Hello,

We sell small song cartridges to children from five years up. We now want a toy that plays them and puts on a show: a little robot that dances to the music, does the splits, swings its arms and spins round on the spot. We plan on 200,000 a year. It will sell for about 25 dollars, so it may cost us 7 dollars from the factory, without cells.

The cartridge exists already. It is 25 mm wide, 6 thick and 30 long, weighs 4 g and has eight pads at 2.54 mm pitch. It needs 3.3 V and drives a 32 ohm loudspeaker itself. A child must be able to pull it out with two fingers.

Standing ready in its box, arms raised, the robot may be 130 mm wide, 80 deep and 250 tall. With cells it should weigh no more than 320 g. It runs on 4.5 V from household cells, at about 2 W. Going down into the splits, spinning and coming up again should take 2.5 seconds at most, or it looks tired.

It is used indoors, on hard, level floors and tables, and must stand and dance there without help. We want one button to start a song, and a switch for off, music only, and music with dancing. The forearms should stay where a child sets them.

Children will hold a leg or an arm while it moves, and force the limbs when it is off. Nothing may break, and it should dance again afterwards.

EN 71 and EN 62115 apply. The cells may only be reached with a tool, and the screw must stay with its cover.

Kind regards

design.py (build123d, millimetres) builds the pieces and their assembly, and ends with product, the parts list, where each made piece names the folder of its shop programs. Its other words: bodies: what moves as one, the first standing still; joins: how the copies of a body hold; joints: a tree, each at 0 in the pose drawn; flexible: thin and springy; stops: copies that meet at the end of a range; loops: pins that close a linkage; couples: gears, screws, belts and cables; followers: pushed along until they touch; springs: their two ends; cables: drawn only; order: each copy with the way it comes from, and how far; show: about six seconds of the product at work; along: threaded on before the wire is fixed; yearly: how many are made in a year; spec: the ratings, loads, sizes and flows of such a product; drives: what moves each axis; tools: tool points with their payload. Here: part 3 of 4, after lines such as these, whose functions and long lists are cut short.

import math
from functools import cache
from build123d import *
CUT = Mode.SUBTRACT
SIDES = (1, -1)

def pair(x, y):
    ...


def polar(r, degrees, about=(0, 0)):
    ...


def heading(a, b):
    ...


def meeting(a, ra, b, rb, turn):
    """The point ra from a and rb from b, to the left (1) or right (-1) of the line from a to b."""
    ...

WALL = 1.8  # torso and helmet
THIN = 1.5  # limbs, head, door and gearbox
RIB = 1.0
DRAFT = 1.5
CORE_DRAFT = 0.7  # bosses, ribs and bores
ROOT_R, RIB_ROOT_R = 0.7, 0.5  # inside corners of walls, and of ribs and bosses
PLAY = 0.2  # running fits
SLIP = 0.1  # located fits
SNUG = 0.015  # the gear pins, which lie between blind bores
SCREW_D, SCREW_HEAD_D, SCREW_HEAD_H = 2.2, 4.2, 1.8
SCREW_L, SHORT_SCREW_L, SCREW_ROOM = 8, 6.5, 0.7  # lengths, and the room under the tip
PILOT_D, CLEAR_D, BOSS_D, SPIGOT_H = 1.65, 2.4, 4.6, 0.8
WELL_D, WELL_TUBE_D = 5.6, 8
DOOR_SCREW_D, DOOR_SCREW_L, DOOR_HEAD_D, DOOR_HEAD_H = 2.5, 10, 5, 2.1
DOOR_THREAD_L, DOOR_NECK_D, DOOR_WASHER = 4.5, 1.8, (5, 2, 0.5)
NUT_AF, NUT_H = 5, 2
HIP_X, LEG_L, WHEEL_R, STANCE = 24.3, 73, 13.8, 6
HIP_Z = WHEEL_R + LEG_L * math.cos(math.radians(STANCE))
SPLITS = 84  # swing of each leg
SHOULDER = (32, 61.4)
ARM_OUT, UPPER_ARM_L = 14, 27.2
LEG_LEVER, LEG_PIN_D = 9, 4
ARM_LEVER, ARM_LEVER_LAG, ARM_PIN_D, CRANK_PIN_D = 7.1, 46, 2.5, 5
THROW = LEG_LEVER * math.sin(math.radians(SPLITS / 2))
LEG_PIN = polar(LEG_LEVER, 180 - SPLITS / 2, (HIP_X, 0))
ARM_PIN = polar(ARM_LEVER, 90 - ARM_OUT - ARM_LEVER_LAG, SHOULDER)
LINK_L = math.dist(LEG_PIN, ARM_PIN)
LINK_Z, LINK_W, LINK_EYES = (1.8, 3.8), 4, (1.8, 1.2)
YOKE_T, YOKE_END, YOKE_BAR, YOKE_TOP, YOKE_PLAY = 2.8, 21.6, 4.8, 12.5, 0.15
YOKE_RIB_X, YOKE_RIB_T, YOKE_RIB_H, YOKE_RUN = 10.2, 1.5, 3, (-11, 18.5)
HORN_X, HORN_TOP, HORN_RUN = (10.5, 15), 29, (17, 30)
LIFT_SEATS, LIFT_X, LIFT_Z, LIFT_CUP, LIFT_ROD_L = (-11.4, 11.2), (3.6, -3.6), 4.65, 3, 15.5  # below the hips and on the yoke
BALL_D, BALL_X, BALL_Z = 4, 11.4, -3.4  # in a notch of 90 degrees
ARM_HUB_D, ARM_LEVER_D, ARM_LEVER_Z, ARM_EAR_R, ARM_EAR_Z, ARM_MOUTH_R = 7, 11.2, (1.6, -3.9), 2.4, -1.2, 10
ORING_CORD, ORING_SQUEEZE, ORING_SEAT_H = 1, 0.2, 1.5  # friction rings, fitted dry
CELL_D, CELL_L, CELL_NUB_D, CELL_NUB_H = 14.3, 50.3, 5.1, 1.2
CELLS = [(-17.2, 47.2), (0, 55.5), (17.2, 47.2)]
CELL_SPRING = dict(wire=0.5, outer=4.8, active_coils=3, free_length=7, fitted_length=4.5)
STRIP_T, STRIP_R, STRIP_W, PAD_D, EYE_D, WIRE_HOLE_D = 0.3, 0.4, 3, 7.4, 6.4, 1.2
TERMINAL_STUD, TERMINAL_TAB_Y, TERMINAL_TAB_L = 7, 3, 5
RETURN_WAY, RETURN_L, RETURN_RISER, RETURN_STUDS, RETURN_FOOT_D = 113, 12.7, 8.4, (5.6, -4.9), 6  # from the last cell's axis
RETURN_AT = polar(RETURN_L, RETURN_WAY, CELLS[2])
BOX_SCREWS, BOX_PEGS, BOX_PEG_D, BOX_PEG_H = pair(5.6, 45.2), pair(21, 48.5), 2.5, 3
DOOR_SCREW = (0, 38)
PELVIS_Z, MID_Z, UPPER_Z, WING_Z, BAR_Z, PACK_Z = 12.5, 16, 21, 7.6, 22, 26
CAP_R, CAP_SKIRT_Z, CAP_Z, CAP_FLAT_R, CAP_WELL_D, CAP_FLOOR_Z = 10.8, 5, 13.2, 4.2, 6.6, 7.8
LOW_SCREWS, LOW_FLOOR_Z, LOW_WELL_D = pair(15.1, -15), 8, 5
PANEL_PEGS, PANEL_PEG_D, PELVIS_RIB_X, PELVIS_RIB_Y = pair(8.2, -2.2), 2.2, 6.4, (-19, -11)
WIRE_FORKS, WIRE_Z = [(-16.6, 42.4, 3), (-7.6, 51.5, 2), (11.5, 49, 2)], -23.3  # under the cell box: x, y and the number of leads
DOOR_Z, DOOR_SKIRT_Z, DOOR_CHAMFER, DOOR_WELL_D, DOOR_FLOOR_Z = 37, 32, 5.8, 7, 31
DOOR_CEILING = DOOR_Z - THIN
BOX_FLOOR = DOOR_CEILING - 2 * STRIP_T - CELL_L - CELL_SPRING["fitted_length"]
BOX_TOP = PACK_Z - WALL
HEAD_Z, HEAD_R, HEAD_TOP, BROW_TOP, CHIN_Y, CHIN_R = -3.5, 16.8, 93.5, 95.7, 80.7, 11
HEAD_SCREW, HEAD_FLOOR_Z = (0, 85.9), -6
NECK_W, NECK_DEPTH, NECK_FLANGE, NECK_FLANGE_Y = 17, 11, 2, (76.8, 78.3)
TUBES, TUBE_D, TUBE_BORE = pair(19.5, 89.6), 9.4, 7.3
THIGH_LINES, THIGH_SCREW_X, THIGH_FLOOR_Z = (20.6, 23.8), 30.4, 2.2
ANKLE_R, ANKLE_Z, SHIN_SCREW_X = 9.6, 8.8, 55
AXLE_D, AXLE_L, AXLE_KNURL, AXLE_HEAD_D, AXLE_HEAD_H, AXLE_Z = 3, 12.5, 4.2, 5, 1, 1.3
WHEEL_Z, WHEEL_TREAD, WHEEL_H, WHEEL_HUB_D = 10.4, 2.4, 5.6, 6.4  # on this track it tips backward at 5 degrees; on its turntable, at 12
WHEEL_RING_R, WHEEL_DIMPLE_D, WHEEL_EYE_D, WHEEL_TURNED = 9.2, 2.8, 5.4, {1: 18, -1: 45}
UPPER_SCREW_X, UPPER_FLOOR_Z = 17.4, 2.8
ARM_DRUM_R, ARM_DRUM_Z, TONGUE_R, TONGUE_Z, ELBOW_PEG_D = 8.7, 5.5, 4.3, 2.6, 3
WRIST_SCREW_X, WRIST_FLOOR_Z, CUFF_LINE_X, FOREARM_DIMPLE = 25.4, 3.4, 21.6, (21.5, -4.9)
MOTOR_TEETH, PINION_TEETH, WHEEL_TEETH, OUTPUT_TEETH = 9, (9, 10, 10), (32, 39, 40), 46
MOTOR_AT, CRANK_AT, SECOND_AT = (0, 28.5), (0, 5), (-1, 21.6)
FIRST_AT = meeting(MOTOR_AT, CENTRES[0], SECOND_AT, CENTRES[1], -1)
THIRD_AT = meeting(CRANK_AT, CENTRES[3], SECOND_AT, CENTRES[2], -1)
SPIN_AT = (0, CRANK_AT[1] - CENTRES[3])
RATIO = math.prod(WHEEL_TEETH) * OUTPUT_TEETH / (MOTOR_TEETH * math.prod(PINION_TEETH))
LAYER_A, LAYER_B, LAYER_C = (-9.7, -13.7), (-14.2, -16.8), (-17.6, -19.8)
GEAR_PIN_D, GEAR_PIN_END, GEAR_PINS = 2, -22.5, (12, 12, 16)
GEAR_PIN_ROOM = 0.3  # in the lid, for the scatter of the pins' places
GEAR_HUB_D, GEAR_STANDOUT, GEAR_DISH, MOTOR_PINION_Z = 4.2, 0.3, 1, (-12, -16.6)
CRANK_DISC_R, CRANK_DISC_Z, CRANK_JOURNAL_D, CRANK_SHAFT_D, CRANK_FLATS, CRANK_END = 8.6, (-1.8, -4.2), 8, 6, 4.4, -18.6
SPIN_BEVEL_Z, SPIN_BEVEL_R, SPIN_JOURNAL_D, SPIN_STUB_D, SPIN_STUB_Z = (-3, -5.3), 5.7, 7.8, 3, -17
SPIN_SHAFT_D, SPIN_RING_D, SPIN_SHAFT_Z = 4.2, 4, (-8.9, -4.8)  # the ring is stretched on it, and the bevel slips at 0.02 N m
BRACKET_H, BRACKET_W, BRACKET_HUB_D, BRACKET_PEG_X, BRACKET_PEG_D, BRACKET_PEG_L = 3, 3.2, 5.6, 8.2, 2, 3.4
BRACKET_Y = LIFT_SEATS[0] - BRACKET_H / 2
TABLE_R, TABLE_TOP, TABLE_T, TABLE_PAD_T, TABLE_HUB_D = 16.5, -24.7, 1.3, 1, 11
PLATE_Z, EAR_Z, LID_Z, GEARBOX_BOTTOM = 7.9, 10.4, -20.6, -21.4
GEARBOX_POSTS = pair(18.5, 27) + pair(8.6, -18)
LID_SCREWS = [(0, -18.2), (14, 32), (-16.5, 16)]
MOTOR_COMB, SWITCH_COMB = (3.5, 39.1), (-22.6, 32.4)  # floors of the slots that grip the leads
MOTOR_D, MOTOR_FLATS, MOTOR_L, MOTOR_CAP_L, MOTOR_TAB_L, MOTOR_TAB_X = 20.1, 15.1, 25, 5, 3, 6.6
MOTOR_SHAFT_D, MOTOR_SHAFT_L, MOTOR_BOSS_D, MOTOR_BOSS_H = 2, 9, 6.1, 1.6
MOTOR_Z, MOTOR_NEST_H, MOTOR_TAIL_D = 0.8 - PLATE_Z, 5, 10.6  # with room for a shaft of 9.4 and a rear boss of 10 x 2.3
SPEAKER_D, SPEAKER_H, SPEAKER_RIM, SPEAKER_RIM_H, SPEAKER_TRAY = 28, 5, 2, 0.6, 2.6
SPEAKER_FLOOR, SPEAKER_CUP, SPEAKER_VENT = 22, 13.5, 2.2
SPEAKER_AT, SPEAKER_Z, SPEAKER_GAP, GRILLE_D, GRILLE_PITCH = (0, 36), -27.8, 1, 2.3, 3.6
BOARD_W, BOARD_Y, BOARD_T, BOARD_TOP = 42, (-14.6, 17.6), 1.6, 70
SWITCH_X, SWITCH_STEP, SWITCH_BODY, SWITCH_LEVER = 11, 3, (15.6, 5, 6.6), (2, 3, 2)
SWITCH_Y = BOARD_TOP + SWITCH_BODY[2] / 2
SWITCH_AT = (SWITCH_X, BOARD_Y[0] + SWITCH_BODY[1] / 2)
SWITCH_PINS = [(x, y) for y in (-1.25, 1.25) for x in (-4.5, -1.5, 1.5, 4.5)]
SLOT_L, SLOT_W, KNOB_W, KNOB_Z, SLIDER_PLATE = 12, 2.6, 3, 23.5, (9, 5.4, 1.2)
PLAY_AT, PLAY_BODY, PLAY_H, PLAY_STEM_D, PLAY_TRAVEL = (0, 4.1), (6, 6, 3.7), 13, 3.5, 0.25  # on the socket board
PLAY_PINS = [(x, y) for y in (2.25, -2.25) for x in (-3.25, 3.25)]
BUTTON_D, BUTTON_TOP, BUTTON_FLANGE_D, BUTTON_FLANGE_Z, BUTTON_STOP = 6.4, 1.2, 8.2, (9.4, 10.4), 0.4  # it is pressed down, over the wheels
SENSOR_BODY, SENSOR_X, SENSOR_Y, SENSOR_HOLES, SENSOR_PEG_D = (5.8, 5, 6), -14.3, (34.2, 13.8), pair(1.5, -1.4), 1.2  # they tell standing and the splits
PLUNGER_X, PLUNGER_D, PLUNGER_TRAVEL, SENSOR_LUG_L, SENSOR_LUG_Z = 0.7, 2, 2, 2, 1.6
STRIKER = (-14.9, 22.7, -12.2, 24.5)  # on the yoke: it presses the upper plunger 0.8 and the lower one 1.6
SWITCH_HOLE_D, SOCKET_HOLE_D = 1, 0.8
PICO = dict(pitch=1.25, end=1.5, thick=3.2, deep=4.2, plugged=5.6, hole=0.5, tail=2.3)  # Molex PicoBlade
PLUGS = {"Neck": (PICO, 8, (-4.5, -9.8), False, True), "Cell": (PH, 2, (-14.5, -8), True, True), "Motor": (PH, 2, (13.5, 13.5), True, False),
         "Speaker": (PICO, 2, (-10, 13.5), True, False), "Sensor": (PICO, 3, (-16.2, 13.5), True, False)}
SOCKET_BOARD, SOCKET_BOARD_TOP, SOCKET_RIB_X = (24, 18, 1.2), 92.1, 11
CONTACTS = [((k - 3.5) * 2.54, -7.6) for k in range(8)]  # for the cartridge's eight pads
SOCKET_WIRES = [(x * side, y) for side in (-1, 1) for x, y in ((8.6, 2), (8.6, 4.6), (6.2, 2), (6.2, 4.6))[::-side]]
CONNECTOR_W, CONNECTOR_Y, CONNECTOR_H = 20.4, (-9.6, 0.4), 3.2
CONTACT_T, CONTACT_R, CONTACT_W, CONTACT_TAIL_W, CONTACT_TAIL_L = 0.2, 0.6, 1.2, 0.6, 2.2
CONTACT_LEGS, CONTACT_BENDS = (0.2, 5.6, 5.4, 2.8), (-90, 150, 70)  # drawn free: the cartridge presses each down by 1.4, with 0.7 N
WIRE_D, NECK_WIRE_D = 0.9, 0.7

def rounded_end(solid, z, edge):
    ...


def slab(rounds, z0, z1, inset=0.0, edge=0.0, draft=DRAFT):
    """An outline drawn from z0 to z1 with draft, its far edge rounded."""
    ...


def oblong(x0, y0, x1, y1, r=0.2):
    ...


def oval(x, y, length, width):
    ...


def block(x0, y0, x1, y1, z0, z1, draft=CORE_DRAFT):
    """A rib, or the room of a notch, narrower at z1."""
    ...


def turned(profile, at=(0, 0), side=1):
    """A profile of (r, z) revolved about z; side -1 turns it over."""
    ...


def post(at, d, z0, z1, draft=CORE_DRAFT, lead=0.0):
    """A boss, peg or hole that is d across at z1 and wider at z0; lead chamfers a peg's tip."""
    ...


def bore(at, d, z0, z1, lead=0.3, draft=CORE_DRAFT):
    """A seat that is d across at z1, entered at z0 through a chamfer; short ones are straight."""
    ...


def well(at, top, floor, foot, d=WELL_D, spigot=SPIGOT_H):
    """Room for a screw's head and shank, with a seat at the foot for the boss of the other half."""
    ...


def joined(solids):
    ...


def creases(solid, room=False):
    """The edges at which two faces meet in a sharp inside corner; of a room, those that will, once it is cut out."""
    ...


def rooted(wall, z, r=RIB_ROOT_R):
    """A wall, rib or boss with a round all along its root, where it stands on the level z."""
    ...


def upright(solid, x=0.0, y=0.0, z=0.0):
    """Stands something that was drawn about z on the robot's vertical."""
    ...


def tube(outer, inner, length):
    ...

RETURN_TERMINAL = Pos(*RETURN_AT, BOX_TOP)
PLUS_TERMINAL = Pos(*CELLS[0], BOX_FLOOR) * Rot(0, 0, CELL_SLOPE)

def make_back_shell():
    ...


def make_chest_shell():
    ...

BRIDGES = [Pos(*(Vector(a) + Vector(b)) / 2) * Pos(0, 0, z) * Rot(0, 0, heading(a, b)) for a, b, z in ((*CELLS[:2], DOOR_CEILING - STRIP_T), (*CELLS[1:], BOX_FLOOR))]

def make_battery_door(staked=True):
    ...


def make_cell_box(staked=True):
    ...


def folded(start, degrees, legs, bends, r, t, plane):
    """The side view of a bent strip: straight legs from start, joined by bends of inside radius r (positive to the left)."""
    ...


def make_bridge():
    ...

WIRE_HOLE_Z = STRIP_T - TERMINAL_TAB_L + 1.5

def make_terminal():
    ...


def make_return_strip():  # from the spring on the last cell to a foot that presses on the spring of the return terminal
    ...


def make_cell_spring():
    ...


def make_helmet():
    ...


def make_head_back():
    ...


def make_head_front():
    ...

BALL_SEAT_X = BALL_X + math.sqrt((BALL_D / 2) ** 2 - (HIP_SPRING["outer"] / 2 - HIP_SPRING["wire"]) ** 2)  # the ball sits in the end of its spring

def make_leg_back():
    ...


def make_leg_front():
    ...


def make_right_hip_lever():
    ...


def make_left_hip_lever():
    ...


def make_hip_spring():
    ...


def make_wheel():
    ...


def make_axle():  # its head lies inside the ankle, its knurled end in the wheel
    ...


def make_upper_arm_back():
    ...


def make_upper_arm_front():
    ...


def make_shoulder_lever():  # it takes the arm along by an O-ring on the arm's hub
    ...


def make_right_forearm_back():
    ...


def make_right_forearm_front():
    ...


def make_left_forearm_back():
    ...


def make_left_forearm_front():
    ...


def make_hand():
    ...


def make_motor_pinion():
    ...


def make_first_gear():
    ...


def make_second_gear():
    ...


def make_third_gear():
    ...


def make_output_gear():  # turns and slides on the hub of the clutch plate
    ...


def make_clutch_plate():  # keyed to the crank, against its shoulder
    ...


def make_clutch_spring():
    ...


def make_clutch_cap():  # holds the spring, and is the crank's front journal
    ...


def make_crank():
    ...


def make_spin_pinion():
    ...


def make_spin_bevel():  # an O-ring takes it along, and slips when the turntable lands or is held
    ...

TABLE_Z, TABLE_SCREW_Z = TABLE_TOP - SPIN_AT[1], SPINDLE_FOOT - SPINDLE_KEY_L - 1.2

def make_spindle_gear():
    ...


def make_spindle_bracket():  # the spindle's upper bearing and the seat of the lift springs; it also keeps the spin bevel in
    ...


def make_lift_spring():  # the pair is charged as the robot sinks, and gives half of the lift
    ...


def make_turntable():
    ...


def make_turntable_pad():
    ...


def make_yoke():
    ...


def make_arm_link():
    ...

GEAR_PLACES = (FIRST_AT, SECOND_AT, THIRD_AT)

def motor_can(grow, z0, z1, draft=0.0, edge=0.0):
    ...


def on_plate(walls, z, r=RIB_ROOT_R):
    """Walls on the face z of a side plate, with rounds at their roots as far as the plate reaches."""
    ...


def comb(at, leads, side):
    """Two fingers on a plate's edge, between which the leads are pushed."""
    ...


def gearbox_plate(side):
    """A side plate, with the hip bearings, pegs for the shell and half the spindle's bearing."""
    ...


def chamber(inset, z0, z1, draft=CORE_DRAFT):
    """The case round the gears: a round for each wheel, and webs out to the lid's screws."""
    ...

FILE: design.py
def make_gearbox_frame():
    face, thrusts = -PLATE_Z - THIN, (LAYER_B[0] + PLAY, LAYER_B[0] + GEAR_STANDOUT + PLAY)
    with BuildPart() as frame:
        add([gearbox_plate(-1), comb(SWITCH_COMB, 3, -1)])
        # in front: the gear case, its screw bosses and the bosses of the gear pins
        case, room = chamber(0, -PLATE_Z, LID_Z), chamber(THIN - 0.2, LID_Z, face).cut(*(post(at, BOSS_D, face, LID_Z) for at in LID_SCREWS))
        add(on_plate([case.fillet(THIN, creases(case))], face, ROOT_R))
        beside_bosses = [e for e in creases(room, True) if e.bounding_box().size.Z > 1]
        add(rounded_end(room.fillet(ROOT_R + SLIP, beside_bosses), face, ROOT_R), mode=CUT)
        add([rooted(post(at, GEAR_HUB_D, face, z), face, r) for at, z, r in zip(GEAR_PLACES, thrusts, (RIB_ROOT_R, RIB_ROOT_R / 2))])  # the output gear passes close to the second
        add([bore(at, PILOT_D, LID_Z, face) for at in LID_SCREWS], mode=CUT)
        # behind: posts for the back plate, bearings, runners and rails for the yoke, seats for bracket, switches and motor
        add([rooted(post(at, BOSS_D - SLIP, -PLATE_Z, SPIGOT_H, lead=0.3), -PLATE_Z) for at in GEARBOX_POSTS])
        rail = HORN_X[1] + YOKE_PLAY - 0.06
        for way in SIDES:
            runner = block(way * (YOKE_RIB_X - RIB / 2), BRACKET_Y, way * (YOKE_RIB_X + RIB / 2), YOKE_RUN[1] + 1, -PLATE_Z, -YOKE_T / 2 - PLAY)
            seat = slab([(way * BRACKET_PEG_X, BRACKET_Y, 2), (way * GEARBOX_POSTS[2][0], GEARBOX_POSTS[2][1], 1.5)], -PLATE_Z, -BRACKET_W / 2, draft=CORE_DRAFT)
            add([rooted(wall, -PLATE_Z) for wall in (runner, seat, block(way * rail, HORN_RUN[0], way * (rail + 1.8), HORN_RUN[1], -PLATE_Z, -SLIP, 0.5))])
            add(bore((way * BRACKET_PEG_X, BRACKET_Y), BRACKET_PEG_D + SLIP / 2, -BRACKET_W / 2, -PLATE_Z, 0.15, 0.3), mode=CUT)
        add([bore(at, PILOT_D, SPIGOT_H, -PLATE_Z) for at in GEARBOX_POSTS], mode=CUT)
        add([post((SENSOR_X + x, at + way * y), SENSOR_PEG_D, -PLATE_Z, 3 - PLATE_Z, 0, 0.15) for at, way in zip(SENSOR_Y, (-1, 1)) for x, y in SENSOR_HOLES])
        switch = block(SENSOR_X, SENSOR_Y[0] - SENSOR_BODY[1] / 2 - SLIP, SENSOR_X + SENSOR_BODY[0] / 2 + SLIP, SENSOR_Y[0] + SENSOR_BODY[1] / 2, -PLATE_Z, 1 - PLATE_Z, -CORE_DRAFT)
        add(rooted(motor_can(THIN, -PLATE_Z, MOTOR_NEST_H - PLATE_Z, 1), -PLATE_Z, ROOT_R).cut(motor_can(SLIP, 1 + MOTOR_NEST_H - PLATE_Z, MOTOR_Z, 1, ROOT_R), switch))
        add(rooted(post(THIRD_AT, BOSS_D, -PLATE_Z, GEAR_PIN_END + GEAR_PINS[2] + THIN), -PLATE_Z))
        for at, d, top in ((CRANK_AT, CRANK_JOURNAL_D, CRANK_DISC_Z[1]), (SPIN_AT, SPIN_JOURNAL_D, SPIN_BEVEL_Z[1])):
            add(rooted(post(at, d + PLAY + 2.6, -PLATE_Z, top - PLAY), -PLATE_Z))
            add([bore(at, d + PLAY, top - PLAY, face), post(at, d + PLAY, face, face - ROOT_R, 0)], mode=CUT)
        add(bore(MOTOR_AT, MOTOR_BOSS_D + SLIP, MOTOR_Z, face - ROOT_R + SLIP), mode=CUT)
        add([bore(at, GEAR_PIN_D - SNUG, mouth, GEAR_PIN_END + length, 0.2, 0) for at, mouth, length in zip(GEAR_PLACES, (*thrusts, face), GEAR_PINS)], mode=CUT)
    return frame.part


def make_gearbox_lid():
    outer, hubs = LID_Z - THIN, (LAYER_C[1] - GEAR_STANDOUT - PLAY, LAYER_C[1] - PLAY, LAYER_B[1] - PLAY)
    with BuildPart() as lid:
        add(chamber(0.12, LID_Z, outer, DRAFT))
        for at, d, z in zip(GEAR_PLACES, (GEAR_HUB_D, GEAR_HUB_D, GEAR_HUB_D - PLAY), hubs):
            add([post(at, d, LID_Z, z), post(at, GEAR_HUB_D + PLAY, outer, GEAR_PIN_END - 1.1, 5)])
        # the third pin sets the lid's place, the first clocks it in a slot that points at the third, and the second has room all round
        close, floor = GEAR_PIN_D + SLIP / 2, GEAR_PIN_END - SLIP
        add([bore(THIRD_AT, close, hubs[2], floor), bore(SECOND_AT, GEAR_PIN_D + GEAR_PIN_ROOM, hubs[1], floor, 0.2)], mode=CUT)
        slot = [(*polar(way * GEAR_PIN_ROOM / 2, heading(FIRST_AT, THIRD_AT), FIRST_AT), close / 2) for way in SIDES]
        add([slab(slot, hubs[0], floor, draft=0), slab(slot, hubs[0], hubs[0] - 0.3, -0.3, draft=45)], mode=CUT)
        add(post(SPIN_AT, SPIN_STUB_D + 2.6, LID_Z, LAYER_A[1] - GEAR_STANDOUT - PLAY))
        add(bore(SPIN_AT, SPIN_STUB_D + PLAY, LAYER_A[1] - GEAR_STANDOUT - PLAY, outer), mode=CUT)
        add(bore(CRANK_AT, CRANK_JOURNAL_D + PLAY, LID_Z, outer), mode=CUT)
        add([post(at, CLEAR_D, LID_Z, outer, 0) for at in LID_SCREWS], mode=CUT)
    return lid.part


def make_gearbox_back():
    outer, tail, rail = PLATE_Z + THIN, MOTOR_Z + MOTOR_L + PLAY, YOKE_RIB_X - YOKE_RIB_T / 2 - SLIP
    with BuildPart() as back:
        add(gearbox_plate(1))
        # cup that holds the motor in its nest, open for its rear bearing and terminals
        add(rooted(motor_can(THIN, PLATE_Z, tail + THIN, 1, ROOT_R + THIN - SLIP), outer, ROOT_R))
        add(motor_can(SLIP, PLATE_Z, tail, 1, ROOT_R), mode=CUT)
        add(slab(oval(*MOTOR_AT, 2 * MOTOR_TAB_X + 3.4, MOTOR_TAIL_D), tail - 0.1, tail + THIN + 0.1, draft=0), mode=CUT)
        add(on_plate([post(at, WELL_TUBE_D - 1.5, PLATE_Z, 0) for at in GEARBOX_POSTS], PLATE_Z))
        add([well(at, outer, THIGH_FLOOR_Z, 0, WELL_D - 1) for at in GEARBOX_POSTS], mode=CUT)
        # rails of the yoke, mortise for the bracket, and posts that keep the switches on their pegs
        add([rooted(block(way * (rail - 1.3), YOKE_RUN[0], way * rail, YOKE_RUN[1], PLATE_Z, YOKE_T / 2 + PLAY, 0.5), PLATE_Z) for way in SIDES])
        half = (BRACKET_H + SLIP) / 2
        add(block(-half, BRACKET_Y - half, half, BRACKET_Y + half, outer, PLATE_Z, -3), mode=CUT)
        add([rooted(post((-HORN_X[1] - 1.3, y), 1.8, PLATE_Z, SENSOR_BODY[2] + SLIP - PLATE_Z, 0.5), PLATE_Z) for y in SENSOR_Y])
        add([post(at, PANEL_PEG_D, PLATE_Z + 1, PELVIS_Z - WALL - SLIP, lead=0.2) for at in PANEL_PEGS])
    return back.part


# Electrics

def make_main_board():
    with BuildPart() as board:
        with BuildSketch():
            with Locations((0, sum(BOARD_Y) / 2)):
                Rectangle(BOARD_W, BOARD_Y[1] - BOARD_Y[0])
            with Locations(SWITCH_AT), Locations(*SWITCH_PINS):
                Circle(SWITCH_HOLE_D / 2, mode=CUT)
            for kind, count, (x, y), *_ in PLUGS.values():
                with Locations(*[(x + way, y) for way in ways(kind, count)]):
                    Circle(kind["hole"] / 2, mode=CUT)
        extrude(amount=BOARD_T)
    return board.part


def make_socket_board():
    with BuildPart() as board:
        with BuildSketch():
            Rectangle(*SOCKET_BOARD[:2])
            with Locations(*CONTACTS, *SOCKET_WIRES):
                Circle(SOCKET_HOLE_D / 2, mode=CUT)
            with Locations(PLAY_AT), Locations(*PLAY_PINS):
                Circle(SWITCH_HOLE_D / 2, mode=CUT)
        extrude(amount=SOCKET_BOARD[2])
    return board.part


def make_switch_slider():
    wide, high, thick = SLIDER_PLATE
    face, root = UPPER_Z - WALL - PLAY, -BOARD_Y[0] + 0.4
    with BuildPart() as slider:
        add(slab(oblong(-wide / 2, -high / 2, wide / 2, high / 2, 0.6), face, face - thick, draft=2))
        add(slab(oblong(-KNOB_W / 2, PLAY - SLOT_W / 2, KNOB_W / 2, SLOT_W / 2 - PLAY, 1), face, KNOB_Z, edge=0.7, draft=1))
        add(block(-2.2, -2.2, 2.2, 2.2, face - thick, root, 1))  # socket for the switch's lever
        half = (SWITCH_LEVER[0] + PLAY) / 2
        add(block(-half, -half, half, half, root, SWITCH_LEVER[1] - BOARD_Y[0], 0), mode=CUT)
    return slider.part


def make_play_button():  # pushed too hard, its skirt lands on the body of the switch
    low, high = BUTTON_FLANGE_Z
    with BuildPart() as button:
        add(post((0, 0), BUTTON_FLANGE_D, low, high, 0))
        add(rounded_end(post((0, 0), BUTTON_D - 0.1, high, PLAY_H + BUTTON_TOP), PLAY_H + BUTTON_TOP, 0.7))
        add(post((0, 0), BUTTON_D, low, PLAY_BODY[2] + BUTTON_STOP))
        add(bore((0, 0), PLAY_STEM_D + SLIP, PLAY_BODY[2] + BUTTON_STOP, PLAY_H, draft=0.5), mode=CUT)
    return button.part


# Bought parts

def make_pan_screw(d, length, head_d, head_h, point):
    with BuildPart() as screw:
        add(turned([(0, -length), (d / 2 - point / 2, -length), (d / 2, point - length), (d / 2, 0), (head_d / 2, 0), (head_d / 2, head_h / 2),
                    ((0.44 * head_d, 0.8 * head_h), (head_d / 3, head_h)), (0, head_h)]))
        for turn in (0, 90):  # cross recess
            with BuildSketch(Plane.XZ.rotated((0, 0, turn))):
                Polygon((-0.3 * head_d, head_h), (-0.4, 0.4), (0.4, 0.4), (0.3 * head_d, head_h), align=None)
            extrude(amount=0.3, both=True, mode=CUT)
    return screw.part


def make_screw():
    return make_pan_screw(SCREW_D, SCREW_L, SCREW_HEAD_D, SCREW_HEAD_H, 1.8)


def make_short_screw():
    return make_pan_screw(SCREW_D, SHORT_SCREW_L, SCREW_HEAD_D, SCREW_HEAD_H, 1.8)


def make_door_screw():
    with BuildPart() as screw:
        add(make_pan_screw(DOOR_SCREW_D, DOOR_SCREW_L, DOOR_HEAD_D, DOOR_HEAD_H, 0.3))
        with Locations((0, 0, DOOR_HEAD_H)):  # a slot through the cross
            Box(0.7, DOOR_HEAD_D, 1.6, mode=CUT)
        add(Pos(0, 0, DOOR_THREAD_L - DOOR_SCREW_L) * tube(DOOR_HEAD_D, DOOR_NECK_D, DOOR_SCREW_L - DOOR_THREAD_L - 0.5), mode=CUT)  # waist
    return screw.part


def make_door_washer():
    return tube(*DOOR_WASHER)


def make_door_nut():
    with BuildPart() as nut:
        with BuildSketch():
            RegularPolygon(NUT_AF / 2, 6, major_radius=False)
            Circle(DOOR_SCREW_D / 2, mode=CUT)
        extrude(amount=NUT_H)
    return nut.part


def make_pin(d, length):
    with BuildPart() as pin:
        Cylinder(d / 2, length, align=(Align.CENTER, Align.CENTER, Align.MIN))
        chamfer(pin.edges().filter_by(GeomType.CIRCLE), d / 10)
    return pin.part


def make_ring(shaft_d):
    with BuildPart() as ring:
        Torus((shaft_d + ORING_CORD) / 2, ORING_CORD / 2)
    return ring.part


def make_ball():
    with BuildPart() as ball:
        Sphere(BALL_D / 2)
    return ball.part


def make_cell():
    with BuildPart() as cell:
        Cylinder(CELL_D / 2, CELL_L - CELL_NUB_H, align=(Align.CENTER, Align.CENTER, Align.MIN))
        chamfer(cell.edges().filter_by(GeomType.CIRCLE), 0.4)
        Cylinder(CELL_NUB_D / 2, CELL_L, align=(Align.CENTER, Align.CENTER, Align.MIN))
    return cell.part


def make_motor():
    down = Align.CENTER, Align.CENTER, Align.MAX
    with BuildPart() as motor:
        for less, top, length in ((0, 0, MOTOR_L - MOTOR_CAP_L), (1, MOTOR_CAP_L - MOTOR_L, MOTOR_CAP_L)):  # can, end cap
            with BuildSketch(Plane.XY.offset(top)):
                Circle((MOTOR_D - less) / 2)
                Rectangle(MOTOR_D + 1, MOTOR_FLATS - less, mode=Mode.INTERSECT)
            extrude(amount=-length)
        fillet(motor.faces().sort_by(Axis.Z)[-1].edges(), 0.9)
        Cylinder(MOTOR_BOSS_D / 2, MOTOR_BOSS_H, align=(Align.CENTER, Align.CENTER, Align.MIN))
        Cylinder(MOTOR_SHAFT_D / 2 + 0.02, 2 * MOTOR_BOSS_H + 2, mode=CUT)
        with Locations((0, 0, -MOTOR_L)):
            Cylinder(MOTOR_BOSS_D / 2, MOTOR_TAB_L / 2, align=down)
            with Locations(*pair(MOTOR_TAB_X, 0)):
                Box(0.4, 2, MOTOR_TAB_L, align=down)
    return motor.part


def make_motor_shaft():
    with BuildPart() as shaft:
        with Locations((0, 0, MOTOR_SHAFT_L)):
            Cylinder(MOTOR_SHAFT_D / 2, MOTOR_SHAFT_L + MOTOR_BOSS_H + 0.9, align=(Align.CENTER, Align.CENTER, Align.MAX))
        chamfer(shaft.edges().group_by(Axis.Z)[-1], 0.2)
    return shaft.part


def make_speaker_basket():
    a, b, g = SPEAKER_D / 2 - SPEAKER_RIM - 0.8, SPEAKER_FLOOR / 2, -SPEAKER_RIM_H
    with BuildPart() as basket:
        with BuildSketch(Plane.XZ):  # 0.5 mm sheet, pressed to a tray with a flat rim
            with BuildLine():
                Polyline((0, -SPEAKER_TRAY), (b, -SPEAKER_TRAY), (a, g), (SPEAKER_D / 2, g), (SPEAKER_D / 2, g - 0.5), (a + 0.5, g - 0.5), (b + 0.4, -SPEAKER_TRAY - 0.5), (0, -SPEAKER_TRAY - 0.5), close=True)
            make_face()
        revolve(axis=Axis.Z)
        with PolarLocations((SPEAKER_CUP + SPEAKER_FLOOR) / 4, 6):
            Cylinder(SPEAKER_VENT / 2, 100, mode=Mode.SUBTRACT)
        with Locations((0, 0, -SPEAKER_H)):
            Cylinder(SPEAKER_CUP / 2, SPEAKER_H - SPEAKER_TRAY, align=(Align.CENTER, Align.CENTER, Align.MIN))  # the magnet in its cup
        fillet(basket.edges().group_by(Axis.Z)[0], 0.5)
    return basket.part


def make_speaker_cone():
    a, g, c = SPEAKER_D / 2 - SPEAKER_RIM, -SPEAKER_RIM_H, SPEAKER_CUP * 0.36
    roll, low = 0.07 * SPEAKER_D, -SPEAKER_TRAY + 0.6
    with BuildPart() as cone:
        with BuildSketch(Plane.XZ):  # rim, roll, cone and dome: one curve drawn twice, 0.25 mm apart
            with BuildLine():
                for up in (0, 0.25):
                    Line((a - 0.02, g + up), (a - 0.8, g + up))
                    ThreePointArc((a - 0.8, g + up), (a - 0.8 - roll / 2, g + up + 0.1 * roll), (a - 0.8 - roll, g + up))
                    Line((a - 0.8 - roll, g + up), (c, low + up))
                    ThreePointArc((c, low + up), (c / 2, low + up + 0.19 * c), (0, low + up + 0.25 * c))
                Line((a - 0.02, g), (a - 0.02, g + 0.25))
                Line((0, low + 0.25 * c), (0, low + 0.25 * c + 0.25))
            make_face()
        revolve(axis=Axis.Z)
    return cone.part


def make_speaker_gasket():
    with BuildPart() as gasket:
        Cylinder(SPEAKER_D / 2, SPEAKER_RIM_H, align=(Align.CENTER, Align.CENTER, Align.MAX))
        Cylinder(SPEAKER_D / 2 - SPEAKER_RIM, SPEAKER_RIM_H, align=(Align.CENTER, Align.CENTER, Align.MAX), mode=Mode.SUBTRACT)
    return gasket.part


SPEAKER_PADS = pair(SPEAKER_CUP * 0.1, -(SPEAKER_FLOOR + SPEAKER_CUP) / 4)


def make_speaker_terminals():
    wide = (SPEAKER_FLOOR - SPEAKER_CUP) / 2 - 0.6
    with BuildPart() as terminals:
        with Locations((0, -(SPEAKER_FLOOR + SPEAKER_CUP) / 4, -SPEAKER_TRAY - 0.5)):
            Box(SPEAKER_CUP * 0.38, wide, 0.6, align=(Align.CENTER, Align.CENTER, Align.MAX))
        with Locations((-SPEAKER_CUP * 0.1, -(SPEAKER_FLOOR + SPEAKER_CUP) / 4, -SPEAKER_TRAY - 1.1), (SPEAKER_CUP * 0.1, -(SPEAKER_FLOOR + SPEAKER_CUP) / 4, -SPEAKER_TRAY - 1.1)):
            Cylinder(min(wide, SPEAKER_CUP * 0.2) * 0.4, 0.2, align=(Align.CENTER, Align.CENTER, Align.MAX))  # solder
    return terminals.part


def make_mode_switch():
    wide, deep, high = SWITCH_BODY
    with BuildPart() as switch:
        Box(wide, deep, high, align=(Align.CENTER, Align.CENTER, Align.MIN))
        with Locations((0, -deep / 2, high / 2)):
            Box(SWITCH_LEVER[0] + 2 * SWITCH_STEP + SLIP, 2, SWITCH_LEVER[2] + SLIP, mode=CUT)
        with Locations(*SWITCH_PINS):
            Box(0.7, 0.4, 3, align=(Align.CENTER, Align.CENTER, Align.MAX))
    return switch.part


def make_mode_switch_lever():
    wide, out, high = SWITCH_LEVER
    with BuildPart() as lever:
        with Locations((0, 0.95 - SWITCH_BODY[1] / 2, SWITCH_BODY[2] / 2)):
            Box(wide, out + 0.95, high, align=(Align.CENTER, Align.MAX, Align.CENTER))
    return lever.part


def make_play_switch():
    wide, deep, high = PLAY_BODY
    with BuildPart() as switch:
        Box(wide, deep, high, align=(Align.CENTER, Align.CENTER, Align.MIN))
        with Locations((0, 0, high)):
            Cylinder(PLAY_STEM_D / 2 + 0.05, 2 * (1 + PLAY_TRAVEL), mode=CUT)
        with Locations(*[(x, y, 1.3) for x, y in PLAY_PINS]):
            Box(0.6, 0.7, 4.8, align=(Align.CENTER, Align.CENTER, Align.MAX))
    return switch.part


def make_play_switch_stem():
    with BuildPart() as stem:
        add(post((0, 0), PLAY_STEM_D, PLAY_BODY[2] - 1, PLAY_H, 0, 0.15))
    return stem.part


def make_position_switch():
    wide, high, _ = SENSOR_BODY
    with BuildPart() as switch:
        Box(*SENSOR_BODY)
        with Locations(*SENSOR_HOLES):
            Hole((SENSOR_PEG_D + SLIP) / 2)
        add(upright(post((PLUNGER_X, 0), PLUNGER_D + SLIP, high, high / 2 - PLUNGER_TRAVEL - 0.8, 0)), mode=CUT)
        with Locations(*[(-wide / 2, 0, side * SENSOR_LUG_Z) for side in SIDES]):
            Box(SENSOR_LUG_L, 1.4, 0.3, align=(Align.MAX, Align.CENTER, Align.CENTER))
    return switch.part


def make_position_switch_plunger():
    face = SENSOR_BODY[1] / 2
    with BuildPart() as plunger:
        add(upright(post((PLUNGER_X, 0), PLUNGER_D, face - 0.8, face + PLUNGER_TRAVEL, 0, 0.3)))
    return plunger.part


def make_cartridge_connector():
    (back, front), low = CONNECTOR_Y, (Align.CENTER, Align.MIN, Align.MIN)
    with BuildPart() as housing:
        with Locations((0, back)):
            Box(CONNECTOR_W, front - back, CONNECTOR_H, align=low)
        with Locations(*[(x, back + 0.4, CONTACT_LEGS[0] + CONTACT_R) for x, _ in CONTACTS]):
            Box(CONTACT_W + SLIP, front - back - 0.8, CONNECTOR_H, align=low, mode=CUT)
        for at in CONTACTS:
            add(Pos(*at) * make_cartridge_contact(), mode=CUT)
    return housing.part


def make_cartridge_contact():
    with BuildPart() as contact:
        extrude(folded((0, 0), 90, CONTACT_LEGS, CONTACT_BENDS, CONTACT_R, CONTACT_T, Plane.YZ), CONTACT_W / 2, both=True)
        Box(CONTACT_TAIL_W, CONTACT_T, CONTACT_TAIL_L, align=(Align.CENTER, Align.CENTER, Align.MAX))
    return contact.part


def ways(kind, count):
    return [(k - (count - 1) / 2) * kind["pitch"] for k in range(count)]


def plug_seat(name):
    """From a header's pins to the axis along which its plug goes in."""
    kind, *_, lying = PLUGS[name]
    return Pos(0, 0.5, kind["thick"] / 2) * Rot(90, 0, 0) if lying else Pos()


def plug_shape(name):
    """A plug's housing with the rib that keys it."""
    kind, count, *_ = PLUGS[name]
    half, side, top = ways(kind, count)[-1] + kind["end"] - 0.6, kind["thick"] / 2 - 0.7, kind["plugged"]
    return plug_seat(name) * joined([block(-half, -side, half, side, 1, top, 0), block(-0.6, 0, 0.6, side + 0.4, 1, top, 0)])


def make_header(name):
    kind, count, *_ = PLUGS[name]
    half, side, pin = ways(kind, count)[-1] + kind["end"], kind["thick"] / 2, 0.64 * kind["hole"]
    with BuildPart() as header:
        add(plug_seat(name) * block(-half, -side, half, side, 0, kind["deep"], 0))
        add(plug_shape(name), mode=CUT)
        with Locations(*[(x, 0) for x in ways(kind, count)]):
            Box(pin, pin, kind["tail"], align=(Align.CENTER, Align.CENTER, Align.MAX))
    return header.part


def make_plug(name):
    with BuildPart() as plug:
        add(plug_shape(name))
    return plug.part



TORSO = Location((0, 0, HIP_Z), (90, 0, 0))
OVER = Rot(180, 0, 0)


def on_torso(at=(0, 0), z=0.0, turn=0.0):
    return TORSO * Pos(*at, z) * Rot(0, 0, turn)


def spot(x, y, z=0.0):
    """A point of the torso, in the robot's frame."""
    return [x, -z, HIP_Z + y]


def meshed(at, teeth, mate_at, mate_teeth, mate_turn):
    """The angle at which a gear's teeth fall between those of its mate."""
    line = heading(mate_at, at)
    return line + 180 - (180 - (line - mate_turn) * mate_teeth) / teeth


THIRD_TURN = meshed(THIRD_AT, PINION_TEETH[2], CRANK_AT, OUTPUT_TEETH, 0)
SECOND_TURN = meshed(SECOND_AT, PINION_TEETH[1], THIRD_AT, WHEEL_TEETH[2], THIRD_TURN)
FIRST_TURN = meshed(FIRST_AT, PINION_TEETH[0], SECOND_AT, WHEEL_TEETH[1], SECOND_TURN)
MOTOR_TURN = meshed(MOTOR_AT, MOTOR_TEETH, FIRST_AT, WHEEL_TEETH[0], FIRST_TURN)
CRANK = on_torso(CRANK_AT)
MOTOR = on_torso(MOTOR_AT, MOTOR_Z) * OVER
SPIN = on_torso(SPIN_AT, turn=-90)
SPINDLE = Location(spot(*SPIN_AT), (0, 0, -90))
SPEAKER = on_torso(SPEAKER_AT, SPEAKER_Z) * OVER
HEAD = on_torso(z=HEAD_Z)
BOARD = Location(spot(0, BOARD_TOP))
HEADERS = {name: BOARD * Pos(*at) * (Pos(0, 0, -BOARD_T) * Rot(0, 180, 0) if under else Pos()) for name, (_, _, at, under, _) in PLUGS.items()}
SENSORS = [on_torso((SENSOR_X, y), SENSOR_BODY[2] / 2 - PLATE_Z) * way for y, way in zip(SENSOR_Y, (OVER, Rot()))]
PRESSED_IN = THROW + STRIKER[3] - (SENSOR_Y[0] - SENSOR_BODY[1] / 2 - PLUNGER_TRAVEL)  # the upper plunger, while the robot stands
SOCKET = Location(spot(0, SOCKET_BOARD_TOP, HEAD_Z))
LEGS = {side: on_torso((side * HIP_X, 0), turn=side * STANCE - 90) for side in SIDES}
ANKLES = [LEGS[side] * Pos(LEG_L, 0) * Rot(0, 0, 90 - side * STANCE + WHEEL_TURNED[side]) * face for side in SIDES for face in (Rot(), OVER)]
ARMS = {side: on_torso((side * SHOULDER[0], SHOULDER[1]), turn=90 - side * ARM_OUT) for side in SIDES}
ELBOWS = {side: ARMS[side] * Pos(UPPER_ARM_L, 0) for side in SIDES}
LINKS = {side: on_torso((side * LEG_PIN[0], LEG_PIN[1]), LINK_Z[0], 90 + side * (heading(LEG_PIN, ARM_PIN) - 90)) for side in SIDES}
PLUS_Z, MINUS_Z = BOX_FLOOR + STRIP_T, DOOR_CEILING - STRIP_T
SPRING_L = CELL_SPRING["fitted_length"]

if __name__ == "__main__":
    screw, wheel, axle, link, hand, ring = make_screw(), make_wheel(), make_axle(), make_arm_link(), make_hand(), make_ring(ELBOW_PEG_D)
    leg_back, leg_front, upper_arm_back, upper_arm_front = make_leg_back(), make_leg_front(), make_upper_arm_back(), make_upper_arm_front()
    cell, cell_spring, bridge, terminal, contact, pin = make_cell(), make_cell_spring(), make_bridge(), make_terminal(), make_cartridge_contact(), make_pin(GEAR_PIN_D, GEAR_PINS[0])
    ball, hip_spring, shoulder_lever, shoulder_ring, short_screw = make_ball(), make_hip_spring(), make_shoulder_lever(), make_ring(ARM_HUB_D), make_short_screw()
    sensor, plunger, lift_spring = make_position_switch(), make_position_switch_plunger(), make_lift_spring()
    assembly = Compound(children=[
        TORSO * make_chest_shell(),  # Chest shell
        TORSO * make_back_shell(),  # Back shell
        *[on_torso(at, CAP_FLOOR_Z) * screw for at in pair(*SHOULDER)],  # Screw
        *[on_torso(at, LOW_FLOOR_Z) * screw for at in LOW_SCREWS],  # Screw
        TORSO * make_battery_door(),  # Battery door
        on_torso(DOOR_SCREW, DOOR_FLOOR_Z) * make_door_screw(),  # Door screw
        on_torso(DOOR_SCREW, DOOR_FLOOR_Z - THIN - DOOR_WASHER[2]) * make_door_washer(),  # Door washer
        on_torso(DOOR_SCREW, BOX_TOP - NUT_H) * make_door_nut(),  # Door nut
        TORSO * make_cell_box(),  # Cell box
        *[on_torso(at, PACK_Z) * screw for at in BOX_SCREWS],  # Screw
        *[TORSO * place * bridge for place in BRIDGES],  # Bridge
        *[TORSO * place * terminal for place in (PLUS_TERMINAL, RETURN_TERMINAL)],  # Terminal
        on_torso(CELLS[2], MINUS_Z, RETURN_WAY - 90) * make_return_strip(),  # Return strip
        *[on_torso(at, z) * cell_spring for at, z in zip((*CELLS, RETURN_AT), (MINUS_Z - SPRING_L, PLUS_Z, MINUS_Z - SPRING_L, BOX_TOP + STRIP_T))],  # Cell spring
        on_torso(CELLS[0], MINUS_Z - SPRING_L) * OVER * cell,  # Cell
        on_torso(CELLS[1], PLUS_Z + SPRING_L) * cell,  # Cell
        on_torso(CELLS[2], MINUS_Z - SPRING_L) * OVER * cell,  # Cell
        TORSO * make_helmet(),  # Helmet
        HEAD * make_head_back(),  # Head back
        HEAD * make_head_front(),  # Face
        on_torso(HEAD_SCREW, HEAD_Z + HEAD_FLOOR_Z) * screw,  # Screw
        *[on_torso(at, HEAD_Z + WALL) * screw for at in TUBES],  # Screw
        SOCKET * Pos(0, 0, -SOCKET_BOARD[2]) * make_socket_board(),  # Socket board
        SOCKET * make_cartridge_connector(),  # Cartridge connector
        *[SOCKET * Pos(*at) * contact for at in CONTACTS],  # Cartridge contact
        TORSO * make_gearbox_frame(),  # Gearbox frame
        TORSO * make_gearbox_lid(),  # Gearbox lid
        TORSO * make_gearbox_back(),  # Gearbox back
        *[on_torso(at, LID_Z - THIN) * OVER * screw for at in LID_SCREWS],  # Screw
        *[on_torso(at, THIGH_FLOOR_Z) * screw for at in GEARBOX_POSTS],  # Screw
        MOTOR * make_motor(),  # Motor
        MOTOR * make_motor_shaft(),  # Motor shaft
        on_torso(MOTOR_AT, turn=MOTOR_TURN) * make_motor_pinion(),  # Motor pinion
        *[on_torso(at, GEAR_PIN_END) * pin for at in GEAR_PLACES[:2]],  # Short gear pin
        on_torso(THIRD_AT, GEAR_PIN_END) * make_pin(GEAR_PIN_D, GEAR_PINS[2]),  # Long gear pin
        on_torso(FIRST_AT, turn=FIRST_TURN) * make_first_gear(),  # First gear
        on_torso(SECOND_AT, turn=SECOND_TURN) * make_second_gear(),  # Second gear
        on_torso(THIRD_AT, turn=THIRD_TURN) * make_third_gear(),  # Third gear
        CRANK * make_output_gear(),  # Output gear
        CRANK * make_clutch_plate(),  # Clutch plate

        CRANK * Pos(0, 0, CRANK_END) * make_clutch_spring(),  # Clutch spring
        CRANK * make_clutch_cap(),  # Clutch cap
        CRANK * Pos(0, 0, CRANK_END - THIN) * OVER * screw,  # Screw
        CRANK * make_crank(),  # Crank
        on_torso((0, THROW)) * make_yoke(),  # Yoke
        *[LINKS[side] * link for side in SIDES],  # Arm link
        SPIN * make_spin_pinion(),  # Spin pinion
        SPIN * Pos(0, 0, SPIN_SHAFT_Z[0] + ORING_SEAT_H / 2) * make_ring(SPIN_RING_D),  # Spin ring
        SPIN * make_spin_bevel(),  # Spin bevel
        Location(spot(0, BRACKET_Y)) * make_spindle_bracket(),  # Spindle bracket
        *[Location(spot(x, LIFT_SEATS[0], LIFT_Z)) * lift_spring for x in LIFT_X],  # Lift spring
        *[place * sensor for place in SENSORS],  # Position switch
        *[place * Pos(0, -pressed) * plunger for place, pressed in zip(SENSORS, (PRESSED_IN, 0))],  # Position switch plunger
        SPINDLE * make_spindle_gear(),  # Spindle gear
        SPINDLE * make_turntable(),  # Turntable
        SPINDLE * Pos(0, 0, TABLE_Z - TABLE_T - TABLE_PAD_T) * make_turntable_pad(),  # Turntable pad
        SPINDLE * Pos(0, 0, TABLE_SCREW_Z) * OVER * screw,  # Screw
        *[LEGS[side] * leg_back for side in SIDES],  # Leg back
        *[LEGS[side] * leg_front for side in SIDES],  # Leg front
        LEGS[1] * make_right_hip_lever(),  # Right hip lever
        LEGS[-1] * make_left_hip_lever(),  # Left hip lever
        *[LEGS[side] * Pos(BALL_X, 0, BALL_Z) * ball for side in SIDES],  # Hip ball
        *[LEGS[side] * Pos(BALL_SEAT_X, 0, BALL_Z) * Rot(0, 90, 0) * hip_spring for side in SIDES],  # Hip spring
        *[LEGS[side] * Pos(THIGH_SCREW_X, 0, THIGH_FLOOR_Z) * screw for side in SIDES],  # Screw
        *[place * Pos(0, 0, AXLE_Z) * axle for place in ANKLES],  # Axle
        *[place * Pos(0, 0, WHEEL_Z) * wheel for place in ANKLES],  # Wheel
        *[ARMS[side] * upper_arm_back for side in SIDES],  # Upper arm back
        *[ARMS[side] * upper_arm_front for side in SIDES],  # Upper arm front
        *[ARMS[side] * Pos(UPPER_SCREW_X, 0, UPPER_FLOOR_Z) * short_screw for side in SIDES],  # Short screw
        *[ARMS[side] * Rot(0, 0, -side * ARM_LEVER_LAG) * shoulder_lever for side in SIDES],  # Shoulder lever
        *[ARMS[side] * Pos(0, 0, ARM_LEVER_Z[1] + ORING_SEAT_H / 2) * shoulder_ring for side in SIDES],  # Shoulder ring
        *[ELBOWS[side] * ring for side in SIDES],  # Friction ring
        ELBOWS[1] * make_right_forearm_back(),  # Right forearm back
        ELBOWS[1] * make_right_forearm_front(),  # Right forearm front
        ELBOWS[-1] * make_left_forearm_back(),  # Left forearm back
        ELBOWS[-1] * make_left_forearm_front(),  # Left forearm front
        *[ELBOWS[side] * Pos(WRIST_SCREW_X, 0, WRIST_FLOOR_Z) * screw for side in SIDES],  # Screw
        *[place * hand for place in (ELBOWS[1] * OVER, ELBOWS[-1])],  # Hand
        *[LEGS[side] * Pos(SHIN_SCREW_X, 0, -THIGH_FLOOR_Z) * OVER * screw for side in SIDES],  # Screw
        BOARD * Pos(0, 0, -BOARD_T) * make_main_board(),  # Main board
        BOARD * Pos(*SWITCH_AT) * make_mode_switch(),  # Mode switch
        BOARD * Pos(*SWITCH_AT) * Pos(SWITCH_STEP, 0) * make_mode_switch_lever(),  # Mode switch lever
        on_torso((SWITCH_X + SWITCH_STEP, SWITCH_Y)) * make_switch_slider(),  # Switch slider
        SOCKET * Pos(*PLAY_AT) * make_play_switch(),  # Play switch
        SOCKET * Pos(*PLAY_AT) * make_play_switch_stem(),  # Play switch stem
        SOCKET * Pos(*PLAY_AT) * make_play_button(),  # Play button
        HEADERS["Neck"] * make_header("Neck"),  # Neck header
        HEADERS["Neck"] * make_plug("Neck"),  # Neck plug
        HEADERS["Cell"] * make_header("Cell"),  # Cell header
        HEADERS["Cell"] * make_plug("Cell"),  # Cell plug
        HEADERS["Motor"] * make_header("Motor"),  # Motor header
        HEADERS["Motor"] * make_plug("Motor"),  # Motor plug
        HEADERS["Speaker"] * make_header("Speaker"),  # Speaker header
        HEADERS["Speaker"] * make_plug("Speaker"),  # Speaker plug
        HEADERS["Sensor"] * make_header("Sensor"),  # Sensor header
        HEADERS["Sensor"] * make_plug("Sensor"),  # Sensor plug
        SPEAKER * make_speaker_basket(),  # Speaker basket
        SPEAKER * make_speaker_cone(),  # Speaker cone
        SPEAKER * make_speaker_gasket(),  # Speaker gasket
        SPEAKER * make_speaker_terminals(),  # Speaker terminals
    ])

# Screws by number: 1-2 shoulders, 3-4 tail bar, 5-6 cell box, 7 head, 8-9 helmet, 10-12 gearbox lid, 13-16 gearbox back,
# 17 clutch, 18 turntable, 19-20 thighs, 21-22 wrists, 23-24 shins.
BACKWARD, FORWARD, UP, DOWN = [0, -1, 0], [0, 1, 0], [0, 0, 1], [0, 0, -1]
SIDE_NAMES = ((1, 1, "right"), (-1, 2, "left"))
CLEAR_BLUE, LIGHT_BLUE, WHITE = "#2238b4 translucent plastic", "#8ccdee plastic", "white plastic"
ACETAL, NYLON = "acetal (POM)", "PA6"

RATED = round(0.0007 * RATIO * 0.9 ** 4, 3)
LOW_LEG_PIN = (LEG_PIN[0], -LEG_PIN[1])
LOW_ARM_PIN = meeting(SHOULDER, ARM_LEVER, LOW_LEG_PIN, LINK_L, 1)
ARM_SWING = heading(SHOULDER, ARM_PIN) - heading(SHOULDER, LOW_ARM_PIN)
LINK_SWING = SPLITS + heading(LEG_PIN, ARM_PIN) - heading(LOW_LEG_PIN, LOW_ARM_PIN)


def screws(*numbers):
    return [f"Screw-{n}" for n in numbers]


def made(names, material, finish, **more):
    return {name: {"folder": name.lower().replace(" ", "_"), "material": material, "finish": finish, **more} for name in names}


def bought(name, **pieces):
    return {piece.replace("_", " "): {"bought": name, "material": material, "finish": finish, "grams": grams} for piece, (material, finish, grams) in pieces.items()}


def hinge(name, on, moves, at, axis=BACKWARD, **more):
    return {"name": name, "type": "hinge", "on": on, "moves": moves, "at": list(at), "axis": axis, **more}


def put(copies, way=None, travel=40, **more):
    return {"put": copies if isinstance(copies, list) else [copies], **({"from": way, "travel": travel} if way else {}), **more}


def wire(colour, d, *points):
    """A wire in the torso, through (x, y, z) or (x, y, z, direction)."""
    return {"d": d, "finish": colour + " plastic", "through": [["torso", spot(*p[:3]), *([[p[3][0], -p[3][2], p[3][1]]] if len(p) > 3 else [])] for p in points]}


def leaves(name, k):
    """Where wire k leaves its plug, and which way."""
    kind, count, _, under, lying = PLUGS[name]
    at = (TORSO.inverse() * HEADERS[name] * plug_seat(name) * Pos(ways(kind, count)[k], 0, kind["plugged"])).position
    return *at, (0, 0, 1) if lying else (0, -1 if under else 1, 0)


def in_fork(fork, k):
    x, y, leads = WIRE_FORKS[fork]
    return x + ((leads - 1) / 2 - k) * WIRE_D, y, WIRE_Z, (0, -1, 0)


def in_comb(at, k, side):
    return at[0], at[1] + (k + 0.5) * WIRE_D, side * (PLATE_Z + THIN / 2), (0, 0, 1)


def lug(switch, side):
    return SENSOR_X - SENSOR_BODY[0] / 2 - SENSOR_LUG_L, SENSOR_Y[switch], SENSOR_BODY[2] / 2 - PLATE_Z + side * SENSOR_LUG_Z


def down_the_chest(name, fork, k):
    """From a plug under the front of the board, over the edge of the cell box and into a fork behind its floor."""
    start, held, bend = leaves(name, k), in_fork(fork, k), 3.6 * WIRE_D
    x, y, z, down = start
    return [start, (x, y - bend, z - bend, (0, 0, -1)), (x, y - bend, WIRE_Z + bend, (0, 0, -1)), (x, y - 2 * bend, WIRE_Z, down), held]


def to_the_motor(k):
    (x, y, *_), tab = in_comb(MOTOR_COMB, k, 1), (1 - 2 * k) * MOTOR_TAB_X
    return [*down_the_chest("Motor", 2, k), (9.6 - k, 43.6, WIRE_Z + 0.3), (x + 2 - k, y + 0.4, -18), in_comb(MOTOR_COMB, k, -1), in_comb(MOTOR_COMB, k, 1),
            ((x + tab) / 2, y, 14.5), (tab, 38.2, 19.6), (tab, 34, 21), (tab, MOTOR_AT[1] + 1, MOTOR_Z + MOTOR_L + MOTOR_TAB_L - 0.5)]


def to_the_switches(k):
    x, y, *_ = in_comb(SWITCH_COMB, k, -1)
    return [*down_the_chest("Sensor", 0, k), (-18.4 - 0.7 * k, 37 + 0.6 * k, WIRE_Z + 0.2), (x, y + 0.2, -19), in_comb(SWITCH_COMB, k, -1)]


def up_the_neck(k):
    start, at, (x, y) = leaves("Neck", k), 1.15 * ways(PICO, len(CONTACTS))[k], SOCKET_WIRES[k]
    bend, run = start[1] + 2.1, start[1] + 4.2
    return [start, (start[0], bend, start[2] + 2.2, (0, 1, 0)), (start[0], run, start[2], (0, 0, -1)), (at, run, 0.5, (0, 0, -1)), (at, NECK_FLANGE_Y[1] + 0.5, HEAD_Z, (0, 1, 0)),
            (at + math.copysign(0.6, at), CHIN_Y + 1, HEAD_Z - y / 8), (x * 0.92, HEAD_SCREW[1], HEAD_Z - y * 0.8), (x, SOCKET_BOARD_TOP - SOCKET_BOARD[2], HEAD_Z - y, (0, 1, 0))]


SOLDERED = [tuple((place * Pos(TERMINAL_STUD, TERMINAL_TAB_Y, WIRE_HOLE_Z - WIRE_HOLE_D / 2)).position) for place in (PLUS_TERMINAL, RETURN_TERMINAL)]
PAD_Y, PAD_Z = SPEAKER_AT[1] - SPEAKER_PADS[0][1], SPEAKER_Z + SPEAKER_TRAY + 1.3
CABLES = [
    wire("red", WIRE_D, leaves("Cell", 1), (-15, 62.8, 18.8), (-13.6, 59.4, 15.5), (-13.2, 57.8, 5), (-13.2, 57.4, -19.2, (0, 0, -1)), (*SOLDERED[0], (0, -1, 0))),
    wire("black", WIRE_D, leaves("Cell", 0), (-9.5, 66, 20, (1, 0, 0)), (15.6, 65.6, 21, (1, 0, 0)), (*SOLDERED[1], (0, -1, 0))),
    *[wire("yellow", WIRE_D, *down_the_chest("Speaker", 1, k), (0.6 * x - 4.6, 0.3 * x + 47.2, WIRE_Z), (x, PAD_Y, PAD_Z + WIRE_D / 2)) for k, (x, _) in enumerate(SPEAKER_PADS)],
    *[wire(colour, WIRE_D, *to_the_motor(k)) for k, colour in enumerate(("orange", "blue"))],
    wire("green", WIRE_D, *to_the_switches(0), (-22.6, 30.5, -4.6), (-22.6, 20, -3.8), (-21.6, 15, -3.4), lug(1, 1)),
    wire("grey", WIRE_D, *to_the_switches(1), (-21.6, 34, -6.6), lug(0, -1)),
    wire("white", WIRE_D, *to_the_switches(2), (-22, 34.8, -4.8), lug(0, 1)),
    wire("grey", WIRE_D, lug(0, -1), (-21.2, 31.6, -6.6), (-22, 27, -6.6), (-21.8, 17, -6.6), lug(1, -1)),
    *[wire(colour, NECK_WIRE_D, *up_the_neck(k)) for k, colour in enumerate(("red", "orange", "yellow", "green", "blue", "brown", "white", "black"))],
]


def dance(crank):
    """The crank at that angle, and the wheels rolled as far as the legs have spread."""
    hip = SPLITS / 2 - math.degrees(math.asin(THROW * math.cos(math.radians(crank)) / LEG_LEVER))
    rolled = hip + math.degrees((polar(LEG_L, STANCE + hip)[1] - polar(LEG_L, STANCE)[1]) / WHEEL_R)
    return {"crank": crank, **{f"{name} {end} wheel": round(-side * rolled) for side, _, name in SIDE_NAMES for end in ("rear", "front")}}


def each(name, *numbers):
    return [f"{name}-{n}" for n in numbers or (1, 2)]


def sides(name):
    return [f"{side.title()} {name}-1" for *_, side in SIDE_NAMES]


SPRING_STRIPS = (1, "Bridge-1"), (2, "Bridge-2"), (3, "Return strip-1"), (4, "Terminal-2")
GEAR_PIN_COPIES = [*each("Short gear pin"), "Long gear pin-1"]
ORDER = [
    {"group": "motor", "steps": [put(["Motor-1", "Motor shaft-1"]), put("Motor pinion-1", FORWARD, 12)]},
    {"group": "spin", "steps": [put("Spin pinion-1"), put("Spin ring-1", BACKWARD), put("Spin bevel-1", BACKWARD)]},
    *[{"group": f"{name} leg front", "steps": [put(f"Leg front-{n}"), put(f"Axle-{2 * n}", BACKWARD), put(f"Wheel-{2 * n}", FORWARD),
                                               *[put(copy, BACKWARD) for copy in (f"{name.title()} hip lever-1", f"Hip ball-{n}", f"Hip spring-{n}")]]} for _, n, name in SIDE_NAMES],
    *[{"group": f"{name} leg back", "steps": [put(f"Leg back-{n}"), put(f"Axle-{2 * n - 1}", FORWARD), put(f"Wheel-{2 * n - 1}", BACKWARD)]} for _, n, name in SIDE_NAMES],
    {"group": "turntable", "steps": [put("Turntable-1"), put("Spindle gear-1", UP), put(screws(18), DOWN), put("Turntable pad-1", DOWN), put("Spindle bracket-1", UP), put(each("Lift spring"), UP)]},
    # The crank stands in a nest while the gear case is filled and shut. The gearbox is turned over once, and is run before it goes into the chest.
    {"group": "gearbox", "steps": [
        put("Crank-1"),
        *[put(copy, FORWARD) for copy in ("Gearbox frame-1", GEAR_PIN_COPIES, "Clutch plate-1", "Output gear-1", "Clutch spring-1", "Clutch cap-1", screws(17),
                                          ["First gear-1", "Third gear-1"], "Second gear-1", "Gearbox lid-1", screws(10, 11, 12))],
        *[put(copy, BACKWARD) for copy in ("@spin", "@motor", *([f"Position switch-{n}", f"Position switch plunger-{n}"] for n in (1, 2)), "@right leg front", "@left leg front", "Yoke-1", each("Arm link"),
                                           "@right leg back", "@left leg back", screws(19, 20), "@turntable", "Gearbox back-1", screws(13, 14, 15, 16))]]},
    *[{"group": f"{name} arm front", "steps": [put(f"Upper arm front-{n}"), *[put(copy, BACKWARD) for copy in (f"Shoulder ring-{n}", f"Shoulder lever-{n}", f"Friction ring-{n}")]]} for _, n, name in SIDE_NAMES],
    {"group": "board", "steps": [put("Main board-1"), put(["Mode switch-1", "Mode switch lever-1"], UP), *[put(f"{name} header-1", DOWN if under else UP) for name, (*_, under, _) in PLUGS.items()]]},
    {"group": "socket", "steps": [put("Socket board-1"), put(["Cartridge connector-1", *each("Cartridge contact", *range(1, len(CONTACTS) + 1))], UP), put(["Play switch-1", "Play switch stem-1"], UP)]},
    {"group": "head", "steps": [put("Face-1"), *[put(copy, BACKWARD, 60) for copy in ("@socket", "Head back-1", screws(7))], put("Play button-1", UP), put("Helmet-1", UP), put(screws(8, 9), BACKWARD, 60)]},
    # Springs and the black lead are soldered to their strips before these meet plastic; the red lead, to its tab behind the floor of the cell box.
    *[{"group": f"contact {k}", "steps": [put(strip), put(f"Cell spring-{k}", FORWARD if k % 2 else BACKWARD)]} for k, strip in SPRING_STRIPS],
    {"group": "cell box", "steps": [put("Cell box-1"), *[put(copy, BACKWARD, 60) for copy in ("@contact 2", "@contact 4", ["Terminal-1", "Door nut-1"])]]},
    {"group": "door", "steps": [put("Battery door-1"), put("@contact 1", FORWARD), put("@contact 3", FORWARD), put("Door washer-1", FORWARD)]},
    put("Chest shell-1"),
    *[put(copy, BACKWARD, 60) for copy in (["Speaker basket-1", "Speaker cone-1", "Speaker gasket-1", "Speaker terminals-1"], "@right arm front", "@left arm front", "@gearbox",
                                           each("Upper arm back"), each("Short screw"), "@board")],
    put(["Motor plug-1", "Speaker plug-1", "Sensor plug-1"], DOWN, 10),  # their leads are laid in the forks, where the cell box then shuts them in
    put("@cell box", BACKWARD, 70), put("Cell plug-1", BACKWARD), put("@head", BACKWARD, 60), put(["Neck plug-1", "Switch slider-1"], BACKWARD),
    put("Back shell-1", BACKWARD, 70), put(screws(1, 2, 3, 4, 5, 6), BACKWARD),
